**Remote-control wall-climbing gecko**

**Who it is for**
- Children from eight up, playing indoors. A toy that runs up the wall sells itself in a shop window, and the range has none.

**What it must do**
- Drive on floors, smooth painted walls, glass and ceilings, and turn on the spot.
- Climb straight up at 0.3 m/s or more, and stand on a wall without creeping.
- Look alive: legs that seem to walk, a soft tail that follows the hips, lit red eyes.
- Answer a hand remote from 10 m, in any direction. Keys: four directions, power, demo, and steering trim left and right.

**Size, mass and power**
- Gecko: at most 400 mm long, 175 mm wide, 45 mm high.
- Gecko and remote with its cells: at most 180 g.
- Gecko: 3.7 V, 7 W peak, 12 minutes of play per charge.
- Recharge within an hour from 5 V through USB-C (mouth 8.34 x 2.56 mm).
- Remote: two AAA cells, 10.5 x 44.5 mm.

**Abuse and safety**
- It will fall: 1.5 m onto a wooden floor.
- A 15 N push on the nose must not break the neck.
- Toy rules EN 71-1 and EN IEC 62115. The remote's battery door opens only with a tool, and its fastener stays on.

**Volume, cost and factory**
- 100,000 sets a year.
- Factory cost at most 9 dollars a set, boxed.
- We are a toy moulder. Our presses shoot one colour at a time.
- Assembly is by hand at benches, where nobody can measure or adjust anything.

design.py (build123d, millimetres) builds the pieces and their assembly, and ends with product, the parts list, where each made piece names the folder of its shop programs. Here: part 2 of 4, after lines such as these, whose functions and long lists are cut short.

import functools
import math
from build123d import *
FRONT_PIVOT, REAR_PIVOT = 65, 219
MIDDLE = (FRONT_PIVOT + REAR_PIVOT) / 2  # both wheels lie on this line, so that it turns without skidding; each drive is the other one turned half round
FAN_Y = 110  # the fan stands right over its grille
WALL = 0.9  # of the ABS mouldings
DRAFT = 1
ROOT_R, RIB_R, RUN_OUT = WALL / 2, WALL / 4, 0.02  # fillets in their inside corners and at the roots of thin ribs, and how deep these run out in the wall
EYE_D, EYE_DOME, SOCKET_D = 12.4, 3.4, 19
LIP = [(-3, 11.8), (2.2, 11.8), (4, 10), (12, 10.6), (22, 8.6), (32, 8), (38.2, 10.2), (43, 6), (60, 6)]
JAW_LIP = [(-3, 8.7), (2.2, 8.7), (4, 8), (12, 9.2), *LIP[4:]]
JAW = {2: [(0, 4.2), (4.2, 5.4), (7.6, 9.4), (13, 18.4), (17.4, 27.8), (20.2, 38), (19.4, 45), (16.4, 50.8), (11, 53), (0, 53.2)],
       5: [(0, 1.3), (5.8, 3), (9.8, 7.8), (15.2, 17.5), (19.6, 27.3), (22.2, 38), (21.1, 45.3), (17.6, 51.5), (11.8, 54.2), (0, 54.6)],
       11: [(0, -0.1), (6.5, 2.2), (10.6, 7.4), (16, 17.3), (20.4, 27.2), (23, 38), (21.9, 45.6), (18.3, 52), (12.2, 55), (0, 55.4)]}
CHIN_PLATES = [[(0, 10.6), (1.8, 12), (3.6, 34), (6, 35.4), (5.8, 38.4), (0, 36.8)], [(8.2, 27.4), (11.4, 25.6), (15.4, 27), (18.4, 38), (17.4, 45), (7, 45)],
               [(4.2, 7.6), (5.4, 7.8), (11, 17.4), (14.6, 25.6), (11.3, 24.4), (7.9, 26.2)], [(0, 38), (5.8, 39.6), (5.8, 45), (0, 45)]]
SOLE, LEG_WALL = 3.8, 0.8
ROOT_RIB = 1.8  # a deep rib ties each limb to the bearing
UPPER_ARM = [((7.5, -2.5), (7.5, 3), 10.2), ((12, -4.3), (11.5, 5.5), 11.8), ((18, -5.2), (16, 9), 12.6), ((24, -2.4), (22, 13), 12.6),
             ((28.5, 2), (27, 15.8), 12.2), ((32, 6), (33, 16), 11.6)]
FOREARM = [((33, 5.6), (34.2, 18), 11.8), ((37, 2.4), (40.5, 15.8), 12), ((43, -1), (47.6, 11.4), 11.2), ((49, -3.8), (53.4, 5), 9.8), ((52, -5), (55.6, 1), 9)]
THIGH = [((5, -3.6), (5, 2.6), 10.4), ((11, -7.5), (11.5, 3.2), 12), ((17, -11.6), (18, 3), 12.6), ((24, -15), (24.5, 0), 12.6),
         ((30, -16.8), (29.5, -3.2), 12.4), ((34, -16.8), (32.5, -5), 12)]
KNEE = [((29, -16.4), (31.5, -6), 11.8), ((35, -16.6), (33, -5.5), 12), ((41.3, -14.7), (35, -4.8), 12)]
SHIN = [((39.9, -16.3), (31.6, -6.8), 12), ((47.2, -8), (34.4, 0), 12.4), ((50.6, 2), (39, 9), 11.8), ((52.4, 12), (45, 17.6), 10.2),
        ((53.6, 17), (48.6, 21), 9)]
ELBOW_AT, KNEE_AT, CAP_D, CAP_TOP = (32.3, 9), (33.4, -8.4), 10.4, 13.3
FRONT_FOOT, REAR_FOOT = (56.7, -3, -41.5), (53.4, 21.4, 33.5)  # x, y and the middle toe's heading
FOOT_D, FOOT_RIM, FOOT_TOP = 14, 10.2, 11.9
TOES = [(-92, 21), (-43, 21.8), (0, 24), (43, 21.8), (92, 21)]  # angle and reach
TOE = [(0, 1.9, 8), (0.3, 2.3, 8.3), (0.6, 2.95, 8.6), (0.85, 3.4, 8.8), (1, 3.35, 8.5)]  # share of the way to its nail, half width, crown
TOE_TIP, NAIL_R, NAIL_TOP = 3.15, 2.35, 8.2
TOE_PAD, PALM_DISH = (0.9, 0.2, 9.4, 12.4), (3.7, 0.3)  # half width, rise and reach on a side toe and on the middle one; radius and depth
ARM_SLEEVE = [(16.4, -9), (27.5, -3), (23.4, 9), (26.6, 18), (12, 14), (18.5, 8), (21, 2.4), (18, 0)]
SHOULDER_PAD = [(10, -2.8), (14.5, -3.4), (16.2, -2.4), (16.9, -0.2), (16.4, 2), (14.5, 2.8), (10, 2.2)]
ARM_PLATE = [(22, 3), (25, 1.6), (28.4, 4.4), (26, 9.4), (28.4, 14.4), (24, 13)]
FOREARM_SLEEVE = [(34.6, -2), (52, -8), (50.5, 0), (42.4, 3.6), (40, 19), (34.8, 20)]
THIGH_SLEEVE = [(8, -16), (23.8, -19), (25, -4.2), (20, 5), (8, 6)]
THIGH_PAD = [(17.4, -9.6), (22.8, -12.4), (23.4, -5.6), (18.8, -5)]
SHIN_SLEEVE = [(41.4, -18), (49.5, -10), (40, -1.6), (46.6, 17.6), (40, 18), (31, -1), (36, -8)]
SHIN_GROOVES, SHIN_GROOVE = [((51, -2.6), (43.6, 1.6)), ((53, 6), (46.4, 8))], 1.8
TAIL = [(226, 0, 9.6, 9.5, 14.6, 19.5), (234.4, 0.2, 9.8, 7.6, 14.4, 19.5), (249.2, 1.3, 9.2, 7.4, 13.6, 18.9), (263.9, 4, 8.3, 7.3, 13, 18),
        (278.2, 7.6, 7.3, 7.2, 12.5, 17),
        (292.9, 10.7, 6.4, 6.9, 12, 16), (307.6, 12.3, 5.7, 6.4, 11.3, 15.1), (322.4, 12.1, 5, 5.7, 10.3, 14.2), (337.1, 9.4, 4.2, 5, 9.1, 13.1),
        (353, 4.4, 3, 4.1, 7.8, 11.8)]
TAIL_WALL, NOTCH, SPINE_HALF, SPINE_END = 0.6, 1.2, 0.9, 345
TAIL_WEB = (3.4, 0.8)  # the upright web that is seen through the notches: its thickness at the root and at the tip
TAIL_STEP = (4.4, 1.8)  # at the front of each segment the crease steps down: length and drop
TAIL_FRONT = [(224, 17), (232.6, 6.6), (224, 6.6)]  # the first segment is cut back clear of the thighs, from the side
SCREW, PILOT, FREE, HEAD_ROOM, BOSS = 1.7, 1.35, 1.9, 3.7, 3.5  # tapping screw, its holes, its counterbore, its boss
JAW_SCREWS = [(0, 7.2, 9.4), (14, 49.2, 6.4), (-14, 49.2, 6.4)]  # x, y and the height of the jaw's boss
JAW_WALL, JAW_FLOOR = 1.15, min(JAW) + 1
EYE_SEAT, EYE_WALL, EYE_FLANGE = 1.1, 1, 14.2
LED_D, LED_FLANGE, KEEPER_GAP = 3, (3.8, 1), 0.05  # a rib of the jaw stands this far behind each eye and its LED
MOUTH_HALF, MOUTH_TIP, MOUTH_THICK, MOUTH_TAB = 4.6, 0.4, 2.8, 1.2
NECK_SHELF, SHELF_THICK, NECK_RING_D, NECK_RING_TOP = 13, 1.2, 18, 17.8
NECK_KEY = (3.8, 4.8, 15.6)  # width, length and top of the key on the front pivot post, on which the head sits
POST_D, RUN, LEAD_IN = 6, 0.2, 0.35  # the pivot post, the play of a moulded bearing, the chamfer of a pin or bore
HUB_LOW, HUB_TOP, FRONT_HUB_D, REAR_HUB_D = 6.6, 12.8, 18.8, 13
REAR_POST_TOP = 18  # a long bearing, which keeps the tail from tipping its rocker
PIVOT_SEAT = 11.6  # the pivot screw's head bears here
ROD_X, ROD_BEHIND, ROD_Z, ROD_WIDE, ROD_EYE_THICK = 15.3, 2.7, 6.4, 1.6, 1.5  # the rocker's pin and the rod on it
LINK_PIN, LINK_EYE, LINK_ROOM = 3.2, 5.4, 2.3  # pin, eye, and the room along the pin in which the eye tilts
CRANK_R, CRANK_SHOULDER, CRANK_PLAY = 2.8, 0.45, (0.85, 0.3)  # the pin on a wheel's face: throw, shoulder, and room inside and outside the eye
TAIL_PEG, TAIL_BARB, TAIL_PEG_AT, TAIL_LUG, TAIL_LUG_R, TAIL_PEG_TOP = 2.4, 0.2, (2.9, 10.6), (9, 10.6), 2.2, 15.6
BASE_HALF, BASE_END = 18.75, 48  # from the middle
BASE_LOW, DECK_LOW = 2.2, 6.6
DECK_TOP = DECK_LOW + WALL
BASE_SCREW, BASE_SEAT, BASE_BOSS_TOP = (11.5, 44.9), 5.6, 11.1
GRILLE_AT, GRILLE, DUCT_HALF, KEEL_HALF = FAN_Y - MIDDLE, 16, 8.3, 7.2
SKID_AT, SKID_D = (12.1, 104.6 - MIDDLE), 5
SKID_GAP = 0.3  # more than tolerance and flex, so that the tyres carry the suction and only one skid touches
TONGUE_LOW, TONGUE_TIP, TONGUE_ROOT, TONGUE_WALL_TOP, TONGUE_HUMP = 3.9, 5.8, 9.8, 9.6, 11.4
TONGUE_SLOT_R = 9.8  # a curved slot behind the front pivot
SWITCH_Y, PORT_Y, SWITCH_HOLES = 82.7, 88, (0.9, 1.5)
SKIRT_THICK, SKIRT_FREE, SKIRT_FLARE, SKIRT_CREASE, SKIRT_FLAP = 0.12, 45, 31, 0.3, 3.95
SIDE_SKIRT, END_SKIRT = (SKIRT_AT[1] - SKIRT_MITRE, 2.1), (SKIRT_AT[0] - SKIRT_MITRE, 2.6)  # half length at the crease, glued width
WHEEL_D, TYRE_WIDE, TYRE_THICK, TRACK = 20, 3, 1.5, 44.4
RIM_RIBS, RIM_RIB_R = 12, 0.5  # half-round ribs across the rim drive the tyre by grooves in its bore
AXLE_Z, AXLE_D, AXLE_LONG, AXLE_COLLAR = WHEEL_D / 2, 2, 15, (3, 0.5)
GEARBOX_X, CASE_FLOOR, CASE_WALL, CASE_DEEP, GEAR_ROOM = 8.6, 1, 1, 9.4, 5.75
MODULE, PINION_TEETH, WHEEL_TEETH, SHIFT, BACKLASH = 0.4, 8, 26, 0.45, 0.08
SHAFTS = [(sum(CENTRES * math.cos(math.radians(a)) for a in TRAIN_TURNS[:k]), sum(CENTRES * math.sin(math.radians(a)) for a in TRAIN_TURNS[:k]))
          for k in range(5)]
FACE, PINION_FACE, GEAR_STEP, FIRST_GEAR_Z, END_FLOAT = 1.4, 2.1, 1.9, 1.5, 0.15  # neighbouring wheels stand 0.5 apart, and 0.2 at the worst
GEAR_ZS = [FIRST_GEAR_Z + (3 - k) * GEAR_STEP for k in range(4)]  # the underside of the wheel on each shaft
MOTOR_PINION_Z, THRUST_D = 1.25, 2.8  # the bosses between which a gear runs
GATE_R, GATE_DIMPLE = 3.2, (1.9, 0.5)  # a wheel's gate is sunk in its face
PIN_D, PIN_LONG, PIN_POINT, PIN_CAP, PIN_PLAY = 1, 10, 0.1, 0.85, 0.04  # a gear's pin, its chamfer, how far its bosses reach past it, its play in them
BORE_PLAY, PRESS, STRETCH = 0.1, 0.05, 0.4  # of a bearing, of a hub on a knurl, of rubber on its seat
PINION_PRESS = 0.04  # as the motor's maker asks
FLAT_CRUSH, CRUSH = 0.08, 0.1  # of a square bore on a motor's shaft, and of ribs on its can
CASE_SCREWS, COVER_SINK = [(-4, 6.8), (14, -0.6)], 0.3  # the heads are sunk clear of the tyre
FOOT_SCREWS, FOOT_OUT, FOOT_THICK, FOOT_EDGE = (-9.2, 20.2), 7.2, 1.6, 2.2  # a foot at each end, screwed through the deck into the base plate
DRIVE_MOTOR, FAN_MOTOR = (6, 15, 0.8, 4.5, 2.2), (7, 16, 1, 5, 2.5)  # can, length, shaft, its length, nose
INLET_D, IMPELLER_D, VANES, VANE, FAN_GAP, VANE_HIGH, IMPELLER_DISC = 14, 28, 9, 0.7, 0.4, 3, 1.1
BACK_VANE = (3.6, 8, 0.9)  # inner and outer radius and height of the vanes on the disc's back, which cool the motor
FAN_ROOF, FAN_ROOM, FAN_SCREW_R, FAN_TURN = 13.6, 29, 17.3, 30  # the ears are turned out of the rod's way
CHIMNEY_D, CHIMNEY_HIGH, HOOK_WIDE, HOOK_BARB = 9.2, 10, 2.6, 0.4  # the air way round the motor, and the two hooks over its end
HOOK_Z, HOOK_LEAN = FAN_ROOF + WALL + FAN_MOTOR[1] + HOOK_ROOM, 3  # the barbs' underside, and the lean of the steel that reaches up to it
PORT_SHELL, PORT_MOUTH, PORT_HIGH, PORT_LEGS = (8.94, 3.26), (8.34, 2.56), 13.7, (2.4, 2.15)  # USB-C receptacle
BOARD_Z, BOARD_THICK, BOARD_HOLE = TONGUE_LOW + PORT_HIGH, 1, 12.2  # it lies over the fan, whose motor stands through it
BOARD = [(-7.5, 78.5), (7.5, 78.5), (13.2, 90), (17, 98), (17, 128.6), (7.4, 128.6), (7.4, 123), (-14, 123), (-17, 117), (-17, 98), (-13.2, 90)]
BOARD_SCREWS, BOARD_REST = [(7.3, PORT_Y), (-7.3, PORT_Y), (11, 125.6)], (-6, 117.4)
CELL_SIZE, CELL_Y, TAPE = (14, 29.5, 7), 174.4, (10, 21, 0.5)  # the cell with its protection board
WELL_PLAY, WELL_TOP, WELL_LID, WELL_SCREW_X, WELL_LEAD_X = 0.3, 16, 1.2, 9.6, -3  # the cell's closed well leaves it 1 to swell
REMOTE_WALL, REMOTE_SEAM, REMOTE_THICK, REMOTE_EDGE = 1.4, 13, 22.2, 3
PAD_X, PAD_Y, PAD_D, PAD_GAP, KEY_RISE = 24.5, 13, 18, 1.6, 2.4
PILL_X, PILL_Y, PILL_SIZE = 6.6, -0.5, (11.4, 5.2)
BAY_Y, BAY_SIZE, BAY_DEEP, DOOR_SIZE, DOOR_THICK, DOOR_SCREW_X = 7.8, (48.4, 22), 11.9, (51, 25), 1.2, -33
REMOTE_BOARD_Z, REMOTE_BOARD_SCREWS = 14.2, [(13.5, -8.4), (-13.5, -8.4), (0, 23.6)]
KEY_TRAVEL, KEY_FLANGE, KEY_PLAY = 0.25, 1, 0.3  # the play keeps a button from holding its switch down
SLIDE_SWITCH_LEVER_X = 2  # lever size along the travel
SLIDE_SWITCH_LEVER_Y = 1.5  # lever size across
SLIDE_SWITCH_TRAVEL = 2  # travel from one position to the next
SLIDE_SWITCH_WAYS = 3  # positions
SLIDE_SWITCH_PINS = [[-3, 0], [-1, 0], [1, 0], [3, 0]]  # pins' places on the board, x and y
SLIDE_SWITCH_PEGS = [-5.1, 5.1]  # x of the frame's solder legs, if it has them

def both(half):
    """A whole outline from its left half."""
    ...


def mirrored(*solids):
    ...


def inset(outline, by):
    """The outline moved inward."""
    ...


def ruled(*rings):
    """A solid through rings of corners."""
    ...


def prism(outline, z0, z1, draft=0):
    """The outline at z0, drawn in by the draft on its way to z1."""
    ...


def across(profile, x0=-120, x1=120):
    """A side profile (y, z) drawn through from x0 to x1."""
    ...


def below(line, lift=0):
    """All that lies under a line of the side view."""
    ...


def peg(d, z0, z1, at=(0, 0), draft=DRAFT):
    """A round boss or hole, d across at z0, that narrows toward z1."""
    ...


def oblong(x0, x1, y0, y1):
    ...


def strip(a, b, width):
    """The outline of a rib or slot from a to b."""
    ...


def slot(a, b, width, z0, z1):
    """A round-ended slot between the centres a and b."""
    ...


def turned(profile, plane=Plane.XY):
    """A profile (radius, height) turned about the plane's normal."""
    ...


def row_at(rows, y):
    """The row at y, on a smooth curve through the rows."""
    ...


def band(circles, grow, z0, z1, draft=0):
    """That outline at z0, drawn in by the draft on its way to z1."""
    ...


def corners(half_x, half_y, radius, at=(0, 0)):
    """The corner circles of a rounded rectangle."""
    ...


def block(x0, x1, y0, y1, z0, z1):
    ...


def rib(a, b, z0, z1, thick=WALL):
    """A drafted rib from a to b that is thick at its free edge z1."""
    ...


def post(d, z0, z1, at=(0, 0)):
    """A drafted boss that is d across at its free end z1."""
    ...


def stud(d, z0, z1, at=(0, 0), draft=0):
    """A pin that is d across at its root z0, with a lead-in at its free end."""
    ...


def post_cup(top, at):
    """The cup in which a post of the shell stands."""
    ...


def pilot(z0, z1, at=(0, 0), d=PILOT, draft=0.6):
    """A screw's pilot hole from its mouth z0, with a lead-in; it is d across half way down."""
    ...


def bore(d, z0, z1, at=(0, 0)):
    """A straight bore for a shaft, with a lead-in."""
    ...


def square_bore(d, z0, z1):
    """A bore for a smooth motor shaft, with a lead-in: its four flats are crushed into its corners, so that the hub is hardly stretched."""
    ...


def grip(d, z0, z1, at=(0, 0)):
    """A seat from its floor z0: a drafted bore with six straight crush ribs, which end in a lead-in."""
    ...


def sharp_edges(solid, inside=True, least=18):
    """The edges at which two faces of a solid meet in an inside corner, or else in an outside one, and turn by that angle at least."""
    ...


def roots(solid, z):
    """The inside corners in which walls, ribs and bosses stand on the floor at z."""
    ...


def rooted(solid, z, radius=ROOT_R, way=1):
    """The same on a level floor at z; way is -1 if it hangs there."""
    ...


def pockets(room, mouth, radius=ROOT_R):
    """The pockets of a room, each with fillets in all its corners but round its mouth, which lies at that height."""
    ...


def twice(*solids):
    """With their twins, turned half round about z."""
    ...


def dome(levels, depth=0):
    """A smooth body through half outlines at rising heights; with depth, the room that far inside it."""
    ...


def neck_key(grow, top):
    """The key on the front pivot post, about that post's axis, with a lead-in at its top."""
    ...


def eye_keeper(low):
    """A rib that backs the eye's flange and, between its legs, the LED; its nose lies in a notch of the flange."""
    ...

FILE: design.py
@functools.cache
def make_jaw():
    low = min(JAW)
    plates = [whole for half in CHIN_PLATES for whole in ([half, [(-x, y) for x, y in half]] if half[0][0] else [both(half)])]
    with BuildPart() as jaw:
        add(dome(JAW) & below(JAW_LIP))
        add(pockets(dome(JAW, JAW_WALL) & block(-40, 40, -9, 70, JAW_FLOOR, 20), max(JAW), JAW_WALL), mode=Mode.SUBTRACT)
        add([rooted(post(HEAD_ROOM + 1.8, low + WALL / 2, z, (x, y)), JAW_FLOOR) & dome(JAW, WALL / 3) for x, y, z in JAW_SCREWS])
        add(mirrored(eye_keeper(low + WALL / 2)))
        add([prism(outline, low, low - 0.3, 30) for outline in plates])
        for x, y, z in JAW_SCREWS:
            add([post(HEAD_ROOM, low - 1, z - 1.2, (x, y)), peg(FREE, low, z + 1, (x, y), 0)], mode=Mode.SUBTRACT)
    return jaw.part


def make_eye():
    """A red dome with a flange, and a socket behind it for a 3 mm LED. It slips into the head, and the jaw keys it and shuts it in."""
    r, back = (EYE_D - RUN) / 2, -EYE_SEAT - EYE_WALL
    with BuildPart() as eye:
        with BuildSketch(Plane.XZ):
            with BuildLine():
                TangentArc((0, EYE_DOME), (r, 0), tangent=(1, 0))
                Polyline((r, 0), (r, -EYE_SEAT), (EYE_FLANGE / 2, -EYE_SEAT), (EYE_FLANGE / 2, back), (r - EYE_WALL, back), (r - EYE_WALL - 0.05, -0.3))
                ThreePointArc((r - EYE_WALL - 0.05, -0.3), (4, 0.9), (2.75, 1.7))
                Polyline((2.75, 1.7), (2.68, back), (0, back), (0, EYE_DOME))
            make_face()
        revolve(axis=Axis.Z)
        add([grip(LED_D, EYE_DOME - 1.15, back), *twice(block(-0.7, 0.7, EYE_D / 2, 9, -3, 0))], mode=Mode.SUBTRACT)
    return eye.part


def make_mouth_piece():
    """The red tongue between the lips; its tab is clamped on the nose post."""
    _, y, z = JAW_SCREWS[0]
    with BuildPart() as mouth:
        with BuildSketch(Plane.XY.offset(z + 0.85 - MOUTH_THICK / 2)):
            with BuildLine():
                ThreePointArc((-MOUTH_HALF, 2.7), (0, MOUTH_TIP), (MOUTH_HALF, 2.7))
                Polyline((MOUTH_HALF, 2.7), (MOUTH_HALF - 0.4, 3.9), (0.4 - MOUTH_HALF, 3.9), (-MOUTH_HALF, 2.7))
            make_face()
        extrude(amount=MOUTH_THICK)
        fillet(mouth.edges().filter_by(GeomType.CIRCLE), 1)
        add(below(LIP, -0.1), mode=Mode.INTERSECT)
        add(slot((0, 5.6), (0, y), 5.2, z, z + MOUTH_TAB))
        add(peg(FREE, 0, 20, (0, y), 0), mode=Mode.SUBTRACT)
    return mouth.part


# ================================================================ legs
def arch(a, b, crown, grow=0, base=SOLE - 1, full=2.5, lean=Vector()):
    """A limb's section, standing on the points a and b."""
    a, b = Vector(*a, base), Vector(*b, base)
    middle, way = (a + b) / 2, (b - a).normalized()
    half, high = (b - a).length / 2 + grow, crown - base + grow
    turns = [math.radians(t) for t in (0, 14, 38, 66, 90, 114, 142, 166, 180)]
    points = [middle - way * half * math.copysign(abs(math.cos(t)) ** (2 / full),
                                                  round(math.cos(t), 6)) + (lean + (0, 0, 1)) * high * round(math.sin(t), 6) ** (2 / full) for t in turns]
    return Wire([Edge.make_spline(points, parameters=list(range(len(points)))), Edge.make_line(points[-1], points[0])])


def limb(rows, grow=0, shut=False, full=2.5):
    """A limb through its rows, grown by a thickness; shut leaves a wall at its first end. Both ends are drafted."""
    if shut and grow < 0:
        (a, b, h), (p, q, _) = rows[:2]
        nearer = lambda u, v: tuple(Vector(u) - (Vector(v) - Vector(u)).normalized() * grow)[:2]
        rows = [(nearer(a, p), nearer(b, q), h), *rows[1:]]
    inward = lambda row, after: (Vector(after[0]) + after[1] - row[0] - row[1]).normalized() * 0.04
    leans = [inward(rows[0], rows[1]), *[Vector()] * (len(rows) - 2), inward(rows[-1], rows[-2])]
    return Solid.make_loft([arch(*row, grow, full=full, lean=lean) for row, lean in zip(rows, leans)])


def toe(reach, depth):
    """One toe along +x, which has a low plate at its root and ends in a round pad with the nail on it."""
    root, tip = FOOT_D / 2 - 2.5, reach - TOE_TIP
    place = lambda share: root + (tip - 0.4 - depth - root) * share
    rows = [((place(s), -half), (place(s), half), crown) for s, half, crown in TOE]
    body = limb(rows, -depth, full=2.3)
    if not depth:
        half, rise, *ends = TOE_PAD
        body = body.fuse(limb(rows, rise, full=2.3) & prism(oblong(root + 1.5, ends[reach == TOES[2][1]], -half, half), SOLE + 3.7, 10))
    r, nail, low = TOE_TIP - depth, NAIL_R - depth, SOLE - 1.3
    line = [Edge.make_three_point_arc((r + 0.05, 0, low), (r - 0.05, 0, SOLE + 1), (nail, 0, SOLE + 2.3 - depth / 2)),
            Edge.make_three_point_arc((nail, 0, SOLE + 2.3 - depth / 2), (0.7 * nail, 0, NAIL_TOP - 0.7 - depth * 0.8), (0.2, 0, NAIL_TOP - depth))]
    line += Wire.make_polygon([(0.2, 0, NAIL_TOP - depth), (0, 0, NAIL_TOP - depth), (0, 0, low), (r + 0.05, 0, low)], close=False).edges()
    return body.fuse(Solid.revolve(Face(Wire(line)), 360, Axis.Z).rotate(Axis.Z, 180).translate((tip - (0.5 if depth else 0), 0, 0)))


@functools.cache
def foot(depth):
    """The round palm and five toes, the middle one along +x."""
    r, top, (dish, sunk) = FOOT_D / 2 - depth, FOOT_TOP - 0.15 - depth, PALM_DISH
    middle = top - sunk - depth / 4
    crown = [(r - 2.1, middle)] if depth else [(r - 2.2, top), (dish + 0.2, top), (dish, middle)]
    palm = turned([(0, SOLE - 1.5), (r + 0.2, SOLE - 1.5), (r, FOOT_RIM - 0.5 - depth / 2), (r - 0.5, FOOT_RIM - depth), (r - 1.7, FOOT_RIM + 0.5 - depth),
                   *crown, (0, middle)])
    parts = [toe(reach, depth).rotate(Axis.Z, angle) for angle, reach in TOES]
    if not depth:
        roller = lambda d, long: Solid.extrude(Face(arch((3.2 - d / 2, 0), (3.2 + d / 2, 0), FOOT_TOP + d - 3.6, base=FOOT_RIM - 1, full=2.2)),
                                               (0, long, 0)).translate((0, -long / 2, 0))
        parts += [roller(4, 6), roller(3.5, 9.4)]
    return palm.fuse(*parts)


def cap(at, depth):
    """The round cap of an elbow or knee."""
    r, top = CAP_D / 2 - depth, CAP_TOP - depth * 1.3
    ring = [] if depth else [(r - 1.3, top), (r - 1.5, top - 0.4), (r - 2, top - 0.4), (r - 2.2, top - 0.1)]
    body = turned([(0, SOLE - 1.2), (r + 0.2, SOLE - 1.2), (r, top - 0.3), (r - 0.3, top), *ring, (0, top - 0.1)])
    if not depth:
        body = body.cut(prism(strip((-3.3, 0.5), (3.3, -0.5), 0.7), top - 0.35, top + 1))
    return body.translate((*at, 0))


def sleeve(rows, outline, rise):
    return limb(rows, rise) & prism(outline, SOLE - 0.6, 20)


def footed(place, depth):
    return foot(depth).rotate(Axis.Z, place[2]).translate((*place[:2], 0))


@functools.cache
def front_leg(depth):
    parts = [limb(FOREARM, -depth - 0.01, True), cap(ELBOW_AT, depth), footed(FRONT_FOOT, depth)]
    if not depth:
        parts += [sleeve(UPPER_ARM, ARM_SLEEVE, 0.45), sleeve(UPPER_ARM, SHOULDER_PAD, 0.55), sleeve(UPPER_ARM, ARM_PLATE, 0.25), sleeve(FOREARM, FOREARM_SLEEVE, 0.35)]
    return limb(UPPER_ARM, -depth).fuse(*parts)


@functools.cache
def rear_leg(depth):
    shin = limb(SHIN, -depth, True)
    parts = [limb(KNEE, 0.2 - depth), cap(KNEE_AT, depth), footed(REAR_FOOT, depth)]
    if not depth:
        shin = shin.cut(*[prism(strip(a, b, SHIN_GROOVE), 0, 20).cut(limb(SHIN, -0.2)) for a, b in SHIN_GROOVES])
        parts += [sleeve(THIGH, THIGH_SLEEVE, 0.35), sleeve(THIGH, THIGH_PAD, 0.7), sleeve(SHIN, SHIN_SLEEVE, 0.4)]
    return limb(THIGH, -depth).fuse(shin, *parts)


def under_legs():
    """All that lies under a pair of legs: their lower edge rises toward the hub, over the chassis tongue."""
    return turned([(0, -5), (110, -5), (110, SOLE), (18.5, SOLE), (11, HUB_LOW), (0, HUB_LOW)])


def rod_notch(way):
    """The rod leaves the leg here; way is 1 in front and -1 at the rear."""
    return ruled(*[[(way * x, way * y, z) for x, y in oblong(ROD_X - half, ROD_X + half, ROD_BEHIND + 1.5, 13 + half)] for z, half in ((0, 4), (ROD_Z + 2.3, 3))])


def leg_pair(leg, hub_d, way, top):
    """Two hollow legs on one hub, whose bearing ends at top, each with a rib along its upper limb, and the rod's pin under one.

    The legs carry nothing and give under a knock: a foot springs over 15 before its root yields, and pressed down it meets the floor after 4.
    """
    pin_at, pin_low, shoulder = (way * ROD_X, way * ROD_BEHIND), ROD_Z - LINK_ROOM / 2, ROD_Z + LINK_ROOM / 2
    joint = ELBOW_AT if way > 0 else KNEE_AT
    (x, y), under = (ROD_X, way * ROD_BEHIND), shoulder + 0.3
    eye_room = turned([(0, SOLE), (12, SOLE), (LINK_EYE / 2 + 0.3, under), (0, under)], Plane((x, y, 0)))
    roots = mirrored(rib((0.21 * x, 0.21 * y), (x, y), 14, HUB_LOW + 0.15, ROOT_RIB).cut(eye_room))
    ribs = mirrored(rib((x, y), (joint[0] + 4.6, joint[1] + 1.6 * way), 14, under, LEG_WALL))
    hub, eye = peg(hub_d, HUB_LOW - 3, HUB_TOP), POST_D + RUN
    rooms = [room.cut(hub, *ribs, *roots, *mirrored(post(LINK_PIN + 0.8, 14, shoulder, pin_at))) for room in mirrored(leg(LEG_WALL))]
    hollow = peg(hub_d - 2 * LEG_WALL, HUB_LOW - 3, HUB_TOP - LEG_WALL).cut(post(eye + 2 * LEG_WALL, 14, 0), *roots)
    if hub_d > 15:
        hollow = hollow.cut(*[rib((-9, -9 * k), (9, 9 * k), 14, HUB_LOW + 1, LEG_WALL) for k in (1, -1)])
    with BuildPart() as legs:
        add([hub, post(eye + 2 * LEG_WALL, HUB_TOP - LEG_WALL / 2, top), *mirrored(leg(0))])
        add([under_legs(), rod_notch(way)], mode=Mode.SUBTRACT)
        add([*rooms, hollow, pilot(HUB_LOW, top + 0.1, d=eye - (top - HUB_LOW) * math.tan(math.radians(0.5)), draft=0.5)], mode=Mode.SUBTRACT)
        add(stud(LINK_PIN, shoulder + 0.1, pin_low, pin_at))
        add([pilot(pin_low, pin_low + 5.6, pin_at)], mode=Mode.SUBTRACT)
    return legs.part


@functools.cache
def make_front_legs():
    return leg_pair(front_leg, FRONT_HUB_D, 1, HUB_TOP)


@functools.cache
def make_rear_legs():
    (x, y), r, neck = TAIL_PEG_AT, TAIL_PEG / 2, TAIL_LUG[1] + 2.8
    with BuildPart() as legs:
        add(leg_pair(rear_leg, REAR_HUB_D, -1, REAR_POST_TOP - RUN))
        add(band([(x, y, TAIL_LUG_R), (-x, y, TAIL_LUG_R), (-2.6, 4.4, 1), (2.6, 4.4, 1)], 0, *TAIL_LUG).cut(peg(REAR_HUB_D - LEG_WALL - 0.2, 0, 14, draft=0)))  # the tail's lug
        for side in (1, -1):
            add(turned([(0, TAIL_LUG[0]), (r, TAIL_LUG[0]), (r, neck), (r + TAIL_BARB, neck + 0.3), (r - 0.4, TAIL_PEG_TOP), (0, TAIL_PEG_TOP)],
                       Plane((side * x, y, 0))))
    return legs.part

# ================================================================ tail
def tail_plane(y):
    """The plane across the tail at y: its x runs across, its y up."""
    here, ahead = row_at(TAIL, y), row_at(TAIL, y + 0.1)
    way = Vector(ahead[1] - here[1], 0.1, 0).normalized()
    return Plane((here[1], y, 0), x_dir=(way.Y, -way.X, 0), z_dir=-way)


def tail_section(y, depth):
    _, _, half, low, crease, crown = row_at(TAIL, y)
    half, crown, low, plane = half - depth, crown - depth, low - 3 * depth, tail_plane(y)
    rise = crown - crease
    over = [(half - 0.5, crease + 0.2), (0.72 * (half - 0.5), crease + 0.68 * rise), (0, crown)]
    flank = [over[0], *([(half - 0.45, crease - TAIL_STEP[1] - 0.4), (half + 0.15, crease - TAIL_STEP[1] - 1.2)] if depth else [(half, crease - 0.3)]), (half + 0.25, low)]
    spot = lambda p: plane.from_local_coords(p)
    arc = Edge.make_spline([spot(p) for p in over + [(-x, z) for x, z in over[-2::-1]]], parameters=list(range(5)))
    return Wire([arc, *Wire.make_polygon([spot(p) for p in [(-x, z) for x, z in flank] + flank[::-1]], close=False).edges()])


def tail_loft(section, y0):
    """A body through the sections from y0 on, with a round tip."""
    y1 = TAIL[-1][0]
    plane = tail_plane(y1)
    half = Face(section(y1)).split(Plane(plane.origin, z_dir=plane.x_dir))
    tip = Solid.revolve(half, 180, Axis(plane.origin, (0, 0, 1)))
    return Solid.make_loft([section(y0 + (y1 - y0) * k / 9) for k in range(10)]).fuse(tip)


@functools.cache
def tail_body(depth):
    """The tail as one solid; with depth, the room that far inside it."""
    return tail_loft(lambda y: tail_section(y, depth), TAIL[0][0] - depth)


def tail_strip(y0, y1, half, under, over, count):
    """A ridge that follows the crown."""
    rings = []
    for y in (y0 + (y1 - y0) * k / count for k in range(count + 1)):
        crown, plane = row_at(TAIL, y)[5], tail_plane(y)
        rings.append(Wire.make_polygon([plane.from_local_coords(p) for p in oblong(-half, half, crown - under, crown + over)]))
    return Solid.make_loft(rings)


def tail_web():
    """A web over the tail's whole depth carries its weight and lets it wag; its root bears on the end of the lug."""
    y0, y1, rings = REAR_PIVOT + TAIL_PEG_AT[1], TAIL[-1][0] + 2.6, []
    for k in range(9):
        y, half = y0 + (y1 - y0) * k / 8, (TAIL_WEB[0] + (TAIL_WEB[1] - TAIL_WEB[0]) * k / 8) / 2
        (*_, low, _, crown), plane = row_at(TAIL, y), tail_plane(y)
        rings.append(Wire.make_polygon([plane.from_local_coords(p) for p in both([(half - 0.05, low + 0.2), (half + 0.05, crown + 0.3)])]))
    return Solid.make_loft(rings).cut(block(-5, 5, y0 - 1, y0 + TAIL_LUG_R, 0, TAIL_LUG[1]))


def crease_step(y, side):
    """The step in the crease behind the notch at y."""
    (long, drop), rings = TAIL_STEP, []
    for at, down in ((y - 0.1, drop), (y + long, drop), (y + long + 1, 0.1)):
        _, _, half, _, crease, _ = row_at(TAIL, at)
        cut = [(half - 0.42, crease + 0.1 - down), (half + 1, crease - 1.3 - down), (half + 1, crease + 1), (half - 0.46, crease + 1)]
        rings.append([tail_plane(at).from_local_coords((side * u, z)) for u, z in cut])
    return ruled(*rings)


@functools.cache
def make_tail():
    """Silicone of 80 Shore A. Its own weight lowers the tip by 4, so that on a floor no more than the tip brushes it; on a wall it hangs clear."""
    notches, pads, studs = [], [], []
    for y, _, half, low, crease, crown in TAIL[1:-1]:
        plane, bridge = tail_plane(y), max(0.2 * half, SPINE_HALF + 0.4)
        for side in (1, -1):
            cut = [(side * bridge, -NOTCH / 2), (side * (half - 2), -NOTCH / 2), (side * (half + 2), -NOTCH / 2 - 1.6), (side * (half + 2), NOTCH / 2 - 1.2),
                   (side * (half - 2), NOTCH / 2), (side * bridge, NOTCH / 2)]
            notches.append(ruled(*[[plane.from_local_coords((u, z, w)) for u, w in cut] for z in (0, 24)]))
            stud = plane.from_local_coords((side * 0.7 * half, crease + 0.6 * (crown - crease), 1.9))
            studs.append(Solid.make_cone(1.3, 0.9, 0.75,
                                         Plane(stud - (plane.x_dir * side + Vector(0, 0, 1)) * 0.2, z_dir=plane.x_dir * side + Vector(0, 0, 1))))
        pads.append(tail_strip(y + NOTCH, y + 7.6, 0.25 * half + 1, 1.1, 0.15, 1))
    spots = [(side * TAIL_PEG_AT[0], REAR_PIVOT + TAIL_PEG_AT[1]) for side in (1, -1)]
    root = slot(*spots, TAIL_PEG + 2, TAIL_LUG[1], 22).cut(*[peg(TAIL_PEG - STRETCH, 0, TAIL_PEG_TOP + 0.5, at, 0) for at in spots])  # stretched over the barbed pegs
    with BuildPart() as tail:
        add(tail_body(0))
        add([tail_strip(TAIL[0][0] + 0.5, SPINE_END, SPINE_HALF, 0.5, 0.8, 8), *pads, *studs])
        add([crease_step(row[0], side) for row in TAIL[1:-1] for side in (1, -1)], mode=Mode.SUBTRACT)
        add(tail_body(TAIL_WALL).cut(root, tail_web()), mode=Mode.SUBTRACT)
        add([*notches, *mirrored(across(TAIL_FRONT, 6, 12))], mode=Mode.SUBTRACT)
    return tail.part


# ================================================================ chassis and base plate, from the middle
BASE_SPOTS = [(i * BASE_SCREW[0], k * BASE_SCREW[1]) for i in (1, -1) for k in (1, -1)]
FOOT_SPOTS = [(-GEARBOX_X - FOOT_OUT, -u) for u in FOOT_SCREWS]
FAN_SPOTS = [tuple(Vector(side * FAN_SCREW_R, 0).rotate(Axis.Z, FAN_TURN))[:2] for side in (1, -1)]  # from the fan's axis
WELL_SPOTS = [(side * WELL_SCREW_X, 0) for side in (1, -1)]  # from the cell's middle
WELL = corners(CELL_SIZE[0] / 2 + WELL_PLAY, CELL_SIZE[1] / 2 + WELL_PLAY, 0.8)
PIVOT_OFF = MIDDLE - FRONT_PIVOT


def drive_windows(low):
    """A notch in each edge for a gearbox."""
    return twice(block(-30, 0.1 - GEARBOX_X, -17.4, 7, low, 20))


def tongue(top):
    """A tapered channel from the deck's end to the pivot post, which ends at top. Its walls run on to the base screws' bosses."""
    root, wide, (x, y) = -BASE_END - 0.2, TONGUE_ROOT, BASE_SCREW
    outline = [(0, -PIVOT_OFF, TONGUE_TIP), (wide - 1.4, root - 1.4, 1.4), (1.4 - wide, root - 1.4, 1.4)]
    inner = [(0, -PIVOT_OFF, TONGUE_TIP - 1), *outline[1:]]  # the walls thicken toward the tip, where they are low
    side = [(-95, HUB_LOW - 0.4), (11 - PIVOT_OFF, HUB_LOW - 0.4), (16 - PIVOT_OFF, TONGUE_HUMP), (22.5 - PIVOT_OFF, TONGUE_HUMP),
            (24.3 - PIVOT_OFF, TONGUE_WALL_TOP), (0, TONGUE_WALL_TOP)]
    knees = mirrored(prism(oblong(wide - 1.2, wide + 0.05, root - 2.2, root), TONGUE_LOW, TONGUE_WALL_TOP, DRAFT),
                     prism([(wide - 1.1, root - 1), (wide - 0.1, root - 1), (wide - 0.1, root + 0.5), (x, -y - 1.3), (x - 1.1, -y - 0.3),
                            (wide - 1.1, root + 1.3)], DECK_TOP - 0.3, TONGUE_WALL_TOP, DRAFT))
    channel = (band(outline, 0, TONGUE_LOW, 12, DRAFT) & below(side)).cut(*pockets(band(inner, -WALL - 0.1, 12, TONGUE_LOW + WALL, DRAFT), 12),
                                                                          block(0.9 - wide, wide - 0.9, root - 1.6, 0, DECK_TOP, 20))
    at = (0, -PIVOT_OFF)
    step = across([(root - 0.5, TONGUE_LOW), (root + 0.02, TONGUE_LOW), (root + 0.1, DECK_LOW), (root + 1, DECK_LOW), (root + 1, DECK_TOP),
                   (root - 0.5, DECK_TOP)], 0.05 - wide, wide - 0.05)
    pivot = [rooted(peg(POST_D + 2, TONGUE_LOW + 0.3, HUB_LOW - 0.1, at), TONGUE_LOW + WALL), rooted(stud(POST_D, HUB_LOW - 0.2, top, at, 0.5), HUB_LOW - 0.1)]
    return channel.fuse(step, *knees, *pivot)


def cell_well():
    """Four walls round the cell, with a notch for its leads and a boss on each side for its cover."""
    end = CELL_SIZE[1] / 2 + WELL_PLAY
    walls = band(WELL, WALL + 0.2, DECK_TOP - 0.3, WELL_TOP, 0.6).fuse(*[post(BOSS, DECK_TOP - 0.3, WELL_TOP, at) for at in WELL_SPOTS])
    walls = walls.fillet(WALL, sharp_edges(walls))
    walls = rooted(walls, DECK_TOP).fuse(rib((0.5 - TONGUE_ROOT, end), (TONGUE_ROOT - 0.5, end), DECK_TOP - 0.3, TONGUE_WALL_TOP - 0.1, 2))
    notch = prism(oblong(WELL_LEAD_X - 1.1, WELL_LEAD_X + 1.1, -end - 3, 1 - end), WELL_TOP + 1, WELL_TOP - 2.4, DRAFT)
    return walls.cut(*pockets(band(WELL, 0, DECK_TOP, WELL_TOP + 0.1, -0.6), WELL_TOP + 0.1), notch, *[pilot(WELL_TOP, WELL_TOP - 5.6, at) for at in WELL_SPOTS])


@functools.cache
def make_chassis():
    bosses = [*[((x, y - MIDDLE), TONGUE_LOW if y < MIDDLE - BASE_END else DECK_LOW, BOARD_Z) for x, y in BOARD_SCREWS],
              *[((x, y + GRILLE_AT), DECK_LOW, FAN_ROOF) for x, y in FAN_SPOTS]]  # place, underside of the floor, and top
    pivots = [(0, -PIVOT_OFF), (0, PIVOT_OFF)]
    switch_y, port_y = SWITCH_Y - MIDDLE, PORT_Y - MIDDLE
    lever_x, lever_y = (SLIDE_SWITCH_LEVER_X + SLIDE_SWITCH_TRAVEL * (SLIDE_SWITCH_WAYS - 1) + 1) / 2, (SLIDE_SWITCH_LEVER_Y + 1) / 2
    arc = Wire([Edge.make_three_point_arc(*[Vector(0, TONGUE_SLOT_R).rotate(Axis.Z, turn) for turn in (-20, 0, 20)])]).offset_2d(0.7)
    with BuildPart() as chassis:
        add(band(corners(BASE_HALF, BASE_END, 1.5), 0, DECK_LOW, DECK_TOP))
        add([tongue(NECK_SHELF), tongue(REAR_POST_TOP).rotate(Axis.Z, 180)])
        add([neck_key(0, NECK_KEY[2]).translate((*pivots[0], 0)), cell_well().translate((0, CELL_Y - MIDDLE, 0))])
        add([*drive_windows(0), peg(INLET_D, 0, 20, (0, GRILLE_AT), 0), *twice(*[peg(FREE, 0, 20, at, 0) for at in FOOT_SPOTS])], mode=Mode.SUBTRACT)
        add([rooted(peg(BOSS + 0.2, low, top, at, 0.5), low + WALL) for at, low, top in bosses])
        add([rooted(post(BOSS, DECK_LOW, BASE_BOSS_TOP, at), DECK_TOP) for at in BASE_SPOTS])
        add([*[pilot(top, max(top - 8, DECK_TOP), at) for at, _, top in bosses], *[pilot(DECK_LOW, BASE_BOSS_TOP + 0.3, at) for at in BASE_SPOTS]],
            mode=Mode.SUBTRACT)
        for at in pivots:
            add([post(HEAD_ROOM, 2, PIVOT_SEAT, at), peg(FREE, 2, 20, at, 0)], mode=Mode.SUBTRACT)
        add(post_cup(REAR_POST_TOP, pivots[1]), mode=Mode.SUBTRACT)
        add([block(-lever_x, lever_x, switch_y - lever_y, switch_y + lever_y, 0, DECK_LOW),
             slot((-2.85, port_y), (2.85, port_y), PORT_SHELL[1] + 0.3, 0, DECK_LOW)], mode=Mode.SUBTRACT)
        add(Solid.extrude(Face(arc), (0, 0, DECK_LOW)).translate((0, -PIVOT_OFF, 0)), mode=Mode.SUBTRACT)
    return chassis.part


def make_cell_cover():
    """The lid of the cell's well; z = 0 lies on the walls, and a lip inside them locates it."""
    x, y = (size / 2 + WELL_PLAY - WALL - 0.2 for size in CELL_SIZE[:2])
    with BuildPart() as cover:
        add([band(WELL, WALL, 0, WELL_LID), slot(*WELL_SPOTS, BOSS + 1, 0, WELL_LID)])
        add(band(WELL, 0, 0, -0.5, 20).cut(prism(oblong(-x, x, -y, y), 0, -0.6)))
        add([peg(FREE, -1, 2, at, 0) for at in WELL_SPOTS], mode=Mode.SUBTRACT)
    return cover.part


def grille_openings():
    """The air inlet: two rounded squares, one in the other, on four spokes."""
    half, at = GRILLE / 2, (0, GRILLE_AT)
    square = lambda size, radius: band(corners(size, size, radius, at), 0, 0, DECK_LOW)
    spokes = [prism(strip((-u, GRILLE_AT - v), (u, GRILLE_AT + v), WALL), -1, 9) for u, v in ((9, 0), (0, 9))]
    return square(half, 3.6).cut(square(half - 2.6, 2).cut(square(half - 2.6 - WALL, 1.2)), *spokes)


@functools.cache
def make_base_plate():
    """The roof of the suction chamber. With the deck screwed on its ribs it is a closed beam, which hangs from the gearboxes' feet."""
    top, outline = BASE_LOW + WALL, corners(BASE_HALF, BASE_END, 1.5)
    duct = corners(DUCT_HALF, DUCT_HALF, 3.6, (0, GRILLE_AT))  # from the grille straight up to the fan's eye
    keel = [rib((x, GRILLE_AT + DUCT_HALF + 0.4 - abs(x) / 4), (x, BASE_END - 0.5), top, DECK_LOW) for x in (-KEEL_HALF, 0, KEEL_HALF)]
    ties = [part for u, v in FOOT_SPOTS for part in (post(BOSS + 0.1, top, DECK_LOW, (u, v)), rib((u, v), (0.55 - BASE_HALF, v), top, DECK_LOW, BOSS - 0.1),
                                                     rib((u, v), (-KEEL_HALF, v), top, DECK_LOW))]
    r = SKID_D / 2
    skid = turned([(0, SKID_GAP), (r - 1.3, SKID_GAP), (r - 0.3, SKID_GAP + 0.8), (r, top), (0, top)], Plane((*SKID_AT, 0)))
    room = band(outline, -WALL - 0.08, DECK_LOW, top, DRAFT).cut(band(duct, WALL + 0.06, top, DECK_LOW, DRAFT), *keel, *twice(*ties),
                                                                 *[post(HEAD_ROOM + 1.8, top, DECK_LOW, at) for at in BASE_SPOTS])
    with BuildPart() as base:
        add([band(outline, 0, BASE_LOW, DECK_LOW, DRAFT), *twice(skid)])
        add(pockets(room, DECK_LOW), mode=Mode.SUBTRACT)
        add([*drive_windows(top), band(duct, 0, DECK_LOW, top, DRAFT)], mode=Mode.SUBTRACT)
        add([*twice(peg(SKID_D - 2, top, SKID_GAP + 1.1, SKID_AT, 8)), grille_openings() & block(-20, 20, -60, 0, 0, top + 0.01)], mode=Mode.SUBTRACT)
        add(twice(*[pilot(DECK_LOW, BASE_LOW - 0.1, at) for at in FOOT_SPOTS]), mode=Mode.SUBTRACT)  # the side skirts seal their lower ends
        for at in BASE_SPOTS:
            add([post(HEAD_ROOM, 1, BASE_SEAT, at), peg(FREE, 1, 9, at, 0)], mode=Mode.SUBTRACT)
    return base.part


def skirt(half, glued):
    """A strip of airtight coated fabric along x, mitred at both ends: its glued face lies on z = 0, and the flap flares toward +y."""
    bend, inner = math.radians(SKIRT_FLARE), SKIRT_CREASE
    arc = lambda r, share: (r * math.sin(bend * share), r * math.cos(bend * share) - inner - SKIRT_THICK)
    tip = lambda r: (arc(r, 1)[0] + SKIRT_FLAP * math.cos(bend), arc(r, 1)[1] - SKIRT_FLAP * math.sin(bend))
    outer = inner + SKIRT_THICK
    with BuildPart() as strip_:
        with BuildSketch(Plane.YZ):
            with BuildLine():
                Polyline(arc(inner, 0), (-glued, -SKIRT_THICK), (-glued, 0), arc(outer, 0))
                ThreePointArc(arc(outer, 0), arc(outer, 0.5), arc(outer, 1))
                Polyline(arc(outer, 1), tip(outer), tip(inner), arc(inner, 1))
                ThreePointArc(arc(inner, 1), arc(inner, 0.5), arc(inner, 0))
            make_face()
        extrude(amount=half + 4, both=True)
        add(prism(both([(half - 4, -4), (half + 4, 4)]), -4, 1), mode=Mode.INTERSECT)
    return strip_.part


def make_side_skirt():
    return skirt(*SIDE_SKIRT)


def make_end_skirt():
    return skirt(*END_SKIRT)


# ================================================================ fan
IMPELLER_NOSE = FAN_ROOF + WALL - FAN_MOTOR[3] - DECK_TOP - FAN_GAP  # pressed flush with the shaft's end, which sets the gap


def make_impeller():
    """A disc with low vanes under it, curved backward when it turns clockwise seen from above, and cooling vanes on its back; z = 0 is the vanes' free edge."""
    r, back = IMPELLER_D / 2, VANE_HIGH + IMPELLER_DISC
    inner, outer, high = BACK_VANE
    with BuildPart() as impeller:
        with BuildSketch(Plane.XY.offset(VANE_HIGH)):
            Circle(r)
        extrude(amount=IMPELLER_DISC)
        for k in range(VANES):
            spots = [Vector(radius, 0).rotate(Axis.Z, turn + k * 360 / VANES) for radius, turn in ((INLET_D / 2 - 1, 0), (r * 0.7, 20), (r - 0.5, 32))]
            line = Wire([Edge.make_three_point_arc(*spots)])
            add(Solid.make_loft([line.offset_2d(VANE / 2), line.offset_2d(VANE / 2 + 0.04).translate((0, 0, VANE_HIGH))], ruled=True))
            add(rib((inner, 0), (outer, 0), back, back + high, VANE).rotate(Axis.Z, k * 360 / VANES))
        add(turned([(0, IMPELLER_NOSE), (1.3, IMPELLER_NOSE), (1.7, VANE_HIGH), (2.4, back), (2.3, back + high), (0, back + high)]))
        add(square_bore(FAN_MOTOR[2], back + high, 0), mode=Mode.SUBTRACT)
    return impeller.part


def motor_sleeve(motor, z0, z1, at=(0, 0)):
    """The sleeve that grips a motor's can for over half its length, and its room."""
    return post(motor[0] + 2.2, z0 - math.copysign(0.3, z1 - z0), z1, at), grip(motor[0], z0, z1, at)


def hook_ways(top):
    """What lies in line with the two hooks, up to a height: it tapers, and its corners clear the spokes."""
    x, half, corner = FAN_MOTOR[0] / 2 - HOOK_BARB - 0.15, HOOK_WIDE / 2, 0.6
    outline = [(x, corner - half), (x + corner, -half), (9, -half), (9, half), (x + corner, half), (x, half - corner)]
    return twice(prism(inset(outline, (FAN_ROOF - HOOK_Z) * math.tan(math.radians(HOOK_LEAN))), FAN_ROOF, top, HOOK_LEAN))


def hooks(profile):
    """Two narrow sectors of a ring about the fan's axis."""
    return [turned(profile).rotate(Axis.Z, 90) & way for way in hook_ways(33)]


def motor_holder():
    """A chimney in which four crush ribs hold the fan motor in a stream of air; two hooks snap over the can's end."""
    top, can, r = FAN_ROOF + WALL, FAN_MOTOR[0] / 2, CHIMNEY_D / 2
    mouth, end = top + CHIMNEY_HIGH, HOOK_Z
    chimney = turned([(r, FAN_ROOF), (r + WALL + 0.35, FAN_ROOF), (r + WALL + 0.2, mouth), (r + 0.2, mouth)])
    seat = turned([(0, FAN_ROOF), (can - 0.5, FAN_ROOF), (can - 0.5, top), (0, top)])
    nose = can - CRUSH / 2
    wedge = lambda x, tip, root, z: [(x, -tip, z), (r + 0.4, -root, z), (r + 0.4, root, z), (x, tip, z)]
    ribs = [ruled(wedge(nose, 0.3, 0.72, top - 0.2), wedge(nose, 0.15, 0.57, mouth - 0.8), wedge(nose + 0.4, 0.14, 0.55, mouth - 0.1)),
            block(can - 1.2, r + 0.3, -0.75, 0.75, FAN_ROOF, top)]
    tip = can - HOOK_BARB
    hook = [(r - 0.06, FAN_ROOF), (r + WALL, FAN_ROOF), (r + WALL - 0.2, end + 1.2), (tip + 0.55, end + 1.2), (tip + 0.05, end + 0.25), (tip, end), (r - 0.2, end)]
    spider = seat.fuse(*[part.rotate(Axis.Z, 45 + 90 * k) for k in range(4) for part in ribs]).cut(*hook_ways(end))
    return chimney.fuse(spider, *hooks(hook))


def make_fan_housing():
    """About the fan's axis: a roof on four legs, between which the air leaves."""
    top, r = FAN_ROOF + WALL, FAN_ROOM / 2
    wall = turned([(r + 0.12, DECK_TOP), (r + WALL + 0.14, DECK_TOP), (r + WALL + 0.26, FAN_ROOF), (r + WALL + 0.26, top), (CHIMNEY_D / 2 + 0.5, top),
                   (CHIMNEY_D / 2 + 0.5, FAN_ROOF), (r, FAN_ROOF)])
    ears = [slot((x * r / FAN_SCREW_R, y * r / FAN_SCREW_R), (x, y), 4.4, FAN_ROOF, top) for x, y in FAN_SPOTS]
    with BuildPart() as housing:
        add(wall)
        add([prism(oblong(-u, u, -v, v), DECK_TOP - 1, FAN_ROOF, 2).rotate(Axis.Z, FAN_TURN) for u, v in ((20, 8), (6.4, 20))], mode=Mode.SUBTRACT)  # outlets
        add([*ears, motor_holder(), post(1.6, FAN_ROOF, BOARD_Z, (BOARD_REST[0], BOARD_REST[1] - FAN_Y))])
        add([bore(FAN_MOTOR[4] + 0.1, top, 10), *[peg(FREE, 10, 20, at, 0) for at in FAN_SPOTS]], mode=Mode.SUBTRACT)
    return housing.part


# ================================================================ wheel drive
def gear(teeth, shift, tip, z0, z1):
    """Involute teeth of 20 degrees, the first on +x."""
    pitch, angle = MODULE * teeth / 2, math.radians(20)
    base, root = pitch * math.cos(angle), pitch - MODULE * (1.25 - shift)
    involute = lambda r: math.tan(a := math.acos(min(base / r, 1))) - a
    half = lambda r: (MODULE * (math.pi / 2 + 2 * shift * math.tan(angle)) - BACKLASH / 2) / (2 * pitch) + involute(pitch) - involute(r)
    start, edges = max(base, root), []
    for k in range(teeth):
        middle = math.tau * k / teeth
        spot = lambda r, side, turn=middle: Vector(r * math.cos(turn + side * half(r)), r * math.sin(turn + side * half(r)), z0)
        flank = lambda side: Edge.make_three_point_arc(*[spot(r, side) for r in (start, start + 0.45 * (tip - start), tip)][::-side])
        rise, fall = ([Edge.make_line(*[spot(root, side), spot(start, side)][::-side])] if root < start else [] for side in (-1, 1))
        edges += [*rise, flank(-1), Edge.make_line(spot(tip, -1), spot(tip, 1)), flank(1), *fall,
                  Edge.make_line(spot(root, 1), spot(root, -1, middle + math.tau / teeth))]
    return Solid.extrude(Face(Wire(edges)), (0, 0, z1 - z0))


def pinion_teeth(z0, z1):
    return gear(PINION_TEETH, SHIFT, MODULE * (PINION_TEETH / 2 + 1.25), z0, z1)


def wheel_teeth(z0, z1):
    return gear(WHEEL_TEETH, -SHIFT, MODULE * (WHEEL_TEETH / 2 + 1 - SHIFT), z0, z1)


def gate_dimple():
    return peg(GATE_DIMPLE[0], 0, GATE_DIMPLE[1], (GATE_R, 0), 20)


def make_pinion():
    """It is pressed flush with the end of the motor's shaft."""
    with BuildPart() as pinion:
        add(pinion_teeth(0, DRIVE_MOTOR[3] - MOTOR_PINION_Z))
        add(bore(DRIVE_MOTOR[2] - PINION_PRESS, 0, 5), mode=Mode.SUBTRACT)
    return pinion.part


def make_compound_gear():
    """It runs free on its pin, between a boss of the case and one of the cover, which set its stage."""
    with BuildPart() as compound:
        add([wheel_teeth(0, FACE), pinion_teeth(FACE, FACE + PINION_FACE)])
        add([bore(PIN_D + BORE_PLAY - PIN_PLAY, 0, 5), gate_dimple()], mode=Mode.SUBTRACT)
    return compound.part


def make_output_gear():
    """It is pressed up to the axle's collar, which lies sunk in its face."""
    with BuildPart() as output:
        add([wheel_teeth(0, FACE), peg(4.4, FACE, CASE_DEEP - END_FLOAT - GEAR_ZS[0], draft=0)])
        add([peg(AXLE_COLLAR[0] + RUN, 0, AXLE_COLLAR[1], draft=0), bore(AXLE_D - PRESS, AXLE_COLLAR[1], 5), gate_dimple()], mode=Mode.SUBTRACT)
    return output.part


CASE = [(*SHAFTS[0], GEAR_ROOM), (*CASE_SCREWS[1], BOSS / 2 + 0.25), (*SHAFTS[2], GEAR_ROOM), (*SHAFTS[4], 3.6), (*SHAFTS[3], GEAR_ROOM),
        (*CASE_SCREWS[0], BOSS / 2 + 0.25)]
PIN_Z = (CASE_FLOOR + CASE_DEEP - PIN_LONG) / 2
SEATS = {k: (GEAR_ZS[k], GEAR_ZS[k] + FACE + PINION_FACE + END_FLOAT) for k in (1, 2, 3)}  # the ends of the two bosses at each pin


def bearings(z0, z1):
    """The bosses of a gearbox wall whose inner face is z0, outside to z1 and inside up to the gears, and the bores in them."""
    way = math.copysign(1, z1 - z0)
    bosses = [post(PIN_D + 1.8, z0 + way * 0.5, z1, at) for at in SHAFTS[1:4]] + [post(AXLE_D + 2, z0 + way * 0.5, z1)]
    for k, ends in SEATS.items():
        thrust = post(THRUST_D, z0 + way * 0.5, ends[way > 0], SHAFTS[k])
        bosses.append(thrust.cut(peg(2 * GEAR_ROOM - 0.2, CASE_DEEP, 0, SHAFTS[k + 1], 0.5)) if way < 0 and k < 3 else thrust)  # clear of the wheel below
    return bosses, [bore(PIN_D + PIN_PLAY, ends[way > 0], z1 - way * 0.8, SHAFTS[k]) for k, ends in SEATS.items()] + [bore(AXLE_D + BORE_PLAY, z0, z1 + way)]


def gearbox_foot(u):
    """A lug at one end of the case, which lies on the deck."""
    low, ends = DECK_TOP - AXLE_Z, sorted((u + math.copysign(FOOT_EDGE, u), 0.6 * u))
    return ruled(*[[(x, y, z) for x, y in inset(oblong(*ends, low, low + FOOT_THICK), lean)]
                   for z, lean in ((CASE_DEEP, -0.025), (FOOT_OUT - FOOT_EDGE, 0.025))])


def foot_holes():
    return [Solid.make_cylinder(FREE / 2, 30, Plane((u, DECK_TOP - AXLE_Z + FOOT_THICK + 0.1, FOOT_OUT), z_dir=(0, -1, 0))) for u in FOOT_SCREWS]


def make_gearbox_case():
    bosses, bores = bearings(CASE_FLOOR, PIN_Z - PIN_CAP)
    sleeve, room = motor_sleeve(DRIVE_MOTOR, 0, -8, SHAFTS[4])
    with BuildPart() as case:
        add([band(CASE, CASE_WALL, CASE_DEEP, 0, 0.6), *[gearbox_foot(u) for u in FOOT_SCREWS]])
        add([band(CASE, 0, CASE_DEEP, CASE_FLOOR, 0.6), *foot_holes()], mode=Mode.SUBTRACT)
        add([*bosses, sleeve, *[post(BOSS + 0.7, CASE_FLOOR, CASE_DEEP - 1, at) for at in CASE_SCREWS]])
        add([*bores, room, peg(DRIVE_MOTOR[4] + 0.2, -1, 2, SHAFTS[4], 0), *[pilot(CASE_DEEP - 1, CASE_FLOOR, at) for at in CASE_SCREWS]], mode=Mode.SUBTRACT)
        fillet(roots(case.part, CASE_FLOOR), ROOT_R)
        fillet(roots(case.part, 0).sort_by(SortBy.LENGTH)[-1], ROOT_R)  # the motor's sleeve
    return case.part


def make_gearbox_cover():
    bosses, bores = bearings(CASE_DEEP, PIN_Z + PIN_LONG + PIN_CAP)
    with BuildPart() as cover:
        add(band(CASE, CASE_WALL, CASE_DEEP, CASE_DEEP + CASE_WALL))
        add([*bosses, *[peg(BOSS + 0.4, CASE_DEEP, CASE_DEEP - 1, at, 2) for at in CASE_SCREWS]])  # the two pads locate it in the case
        add([*bores, *[peg(FREE, 0, 12, at, 0) for at in CASE_SCREWS]], mode=Mode.SUBTRACT)
        add([post(BOSS, 12, CASE_DEEP + CASE_WALL - COVER_SINK, at) for at in CASE_SCREWS], mode=Mode.SUBTRACT)
    return cover.part


HUB_NOSE = TRACK / 2 - TYRE_WIDE / 2 - GEARBOX_X - (PIN_Z + PIN_LONG + PIN_CAP) - END_FLOAT
HUB_FLOOR = TYRE_WIDE - 0.5  # the axle's end bottoms here in the wheel
AXLE_START = TRACK / 2 - TYRE_WIDE / 2 + HUB_FLOOR - GEARBOX_X - AXLE_LONG
CRANK_EYE = TYRE_WIDE + CRANK_SHOULDER + CRANK_PLAY[0] + ROD_WIDE / 2  # the middle of the rod's eye and the end of its pin, from the tyre's inner face
CRANK_END = CRANK_EYE + ROD_WIDE / 2 + CRANK_PLAY[1]


def axle_profile():
    r, (wide, thick), collar = AXLE_D / 2, AXLE_COLLAR, GEAR_ZS[0] - AXLE_START
    return [(0, 0), (r - 0.2, 0), (r, 0.2), (r, collar), (wide / 2, collar), (wide / 2, collar + thick), (r, collar + thick), (r, AXLE_LONG - 0.2),
            (r - 0.2, AXLE_LONG), (0, AXLE_LONG)]


def make_axle():
    """From its inner end; a collar stops the output gear, and it is knurled under that gear and the wheel."""
    with BuildPart() as axle:
        with BuildSketch(Plane.XZ):
            Polygon(*axle_profile(), align=None)
        revolve(axis=Axis.Z)
    return axle.part


def make_gear_pin():
    """A plain pin, shut in between case and cover."""
    with BuildPart() as pin:
        Cylinder(PIN_D / 2, PIN_LONG, align=(Align.CENTER, Align.CENTER, Align.MIN))
        chamfer(pin.edges().filter_by(GeomType.CIRCLE), PIN_POINT)
    return pin.part


def make_wheel_hub():
    """z = 0 is the tyre's inner face; a bead round the middle of the rim keeps the tyre on, and ribs across it carry the torque. The crank pin lies on +y."""
    r, middle, face, at = WHEEL_D / 2 - TYRE_THICK, TYRE_WIDE / 2, TYRE_WIDE + CRANK_SHOULDER, (0, CRANK_R)
    with BuildPart() as hub:
        add(turned([(0, -HUB_NOSE), (1.9, -HUB_NOSE), (2, middle - 0.45), (r - 0.95, middle - 0.45), (r - 0.9, 0), (r, 0), (r, middle - 0.6),
                    (r + 0.4, middle - 0.3), (r + 0.4, middle + 0.3),
                    (r, middle + 0.6), (r, TYRE_WIDE), (r - 0.9, TYRE_WIDE), (r - 0.95, middle + 0.45), (2, middle + 0.45), (1.95, face), (0, face)]))
        with BuildSketch():
            with PolarLocations(r, RIM_RIBS, 180 / RIM_RIBS):
                Circle(RIM_RIB_R)
        extrude(amount=TYRE_WIDE)
        add([post(LINK_PIN + 1, middle, face, at), stud(LINK_PIN, face, CRANK_END, at)])
        add([bore(AXLE_D - PRESS, -HUB_NOSE, HUB_FLOOR), pilot(CRANK_END, middle - 0.46, at)], mode=Mode.SUBTRACT)
    return hub.part


def make_tyre():
    """Stretched on its hub it stands 0.18 taller; the bearing's play and its squeeze under the suction give 0.13 of that back."""
    r, middle = WHEEL_D / 2 - TYRE_THICK - STRETCH / 2, TYRE_WIDE / 2
    with BuildPart() as tyre:
        add(turned([(r, 0), (WHEEL_D / 2, 0), (WHEEL_D / 2, TYRE_WIDE), (r, TYRE_WIDE), (r, middle + 0.65), (r + 0.45, middle + 0.3), (r + 0.45, middle - 0.3),
                    (r, middle - 0.65)]))
        fillet(tyre.edges().filter_by(GeomType.CIRCLE).sort_by(SortBy.RADIUS)[-2:], 0.5)
        with BuildSketch():
            with PolarLocations(r, RIM_RIBS, 180 / RIM_RIBS):
                Circle(RIM_RIB_R)
        extrude(amount=TYRE_WIDE, mode=Mode.SUBTRACT)
    return tyre.part


ROD_END = (TRACK / 2 - TYRE_WIDE / 2 + CRANK_EYE - ROD_X, PIVOT_OFF - ROD_BEHIND, AXLE_Z + CRANK_R - ROD_Z)  # the crank's pin from the rocker's
ROD_ARCH = [(2, 0), (12, 0.1), (24, 5.2), (46, 6.7), (ROD_END[1] - 2.2, ROD_END[2])]  # from the side: it arches over the deck
ROD_PLAN = [(0, -5), (0, 26), (2.6, 36), (2.9, 44), (ROD_END[0], 60), (ROD_END[0], 80)]  # from above: it swings out round the fan and the wheel


def rod_eyes():
    """The bores of the rod's two eyes, each with a lead-in for its pin."""
    return (bore(LINK_PIN + 0.3, ROD_EYE_THICK / 2, -2),
            Location(Plane((ROD_END[0] - ROD_WIDE / 2, *ROD_END[1:]), z_dir=(1, 0, 0))) * bore(LINK_PIN + RUN, 0, 3))

def make_rod():
    """From the eye on the rocker, whose pin stands along z, to the eye on the wheel, whose pin lies along x."""
    deep = [ROD_EYE_THICK / 2, 0.9, 1.2, 1.2, 1.2]
    profile = [(y, z - d) for (y, z), d in zip(ROD_ARCH, deep)] + [(y, z + d) for (y, z), d in zip(ROD_ARCH, deep)][::-1]
    plan = [(x + ROD_WIDE / 2, y) for x, y in ROD_PLAN] + [(x - ROD_WIDE / 2, y) for x, y in ROD_PLAN][::-1]
    with BuildPart() as rod:
        add(across(profile, -5, 20) & prism(plan, -5, 15))
        add([peg(LINK_EYE, -ROD_EYE_THICK / 2, ROD_EYE_THICK / 2, draft=0),
             Solid.make_cylinder(LINK_EYE / 2, ROD_WIDE, Plane((ROD_END[0] - ROD_WIDE / 2, *ROD_END[1:]), z_dir=(1, 0, 0)))])
        add(rod_eyes(), mode=Mode.SUBTRACT)
    return rod.part


def make_main_board():
    with BuildPart() as board:
        with BuildSketch():
            Polygon(*BOARD, align=None)
            fillet(vertices(), 1)
            with Locations(*BOARD_SCREWS):
                Circle(FREE / 2, mode=Mode.SUBTRACT)
            with Locations((0, FAN_Y)):
                Circle(BOARD_HOLE / 2, mode=Mode.SUBTRACT)
            with Locations(*[(x, SWITCH_Y) for x, _ in SLIDE_SWITCH_PINS]):
                Circle(SWITCH_HOLES[0] / 2, mode=Mode.SUBTRACT)
            with Locations(*[(x, SWITCH_Y) for x in SLIDE_SWITCH_PEGS]):
                Circle(SWITCH_HOLES[1] / 2, mode=Mode.SUBTRACT)
        extrude(amount=BOARD_THICK)
    return board.part


# ================================================================ remote
KEY_LOW = REMOTE_THICK - REMOTE_WALL - KEY_FLANGE - KEY_PLAY
REMOTE_BOARD_TOP = REMOTE_BOARD_Z + BOARD_THICK
PAD_SWITCH = 3.8  # from the middle of a pad
PAD_KEYS = {"forward": (-PAD_X, PAD_Y, 0), "backward": (-PAD_X, PAD_Y, 180), "left": (PAD_X, PAD_Y, 90), "right": (PAD_X, PAD_Y, -90)}
PILL_KEYS = {"power": (-PILL_X, PILL_Y, 0), "demo": (PILL_X, PILL_Y, 0)}
TRIM_KEYS = {"trim left": -1, "trim right": 1}
CELL_YS = (BAY_Y + BAY_SIZE[1] / 4, BAY_Y - BAY_SIZE[1] / 4)
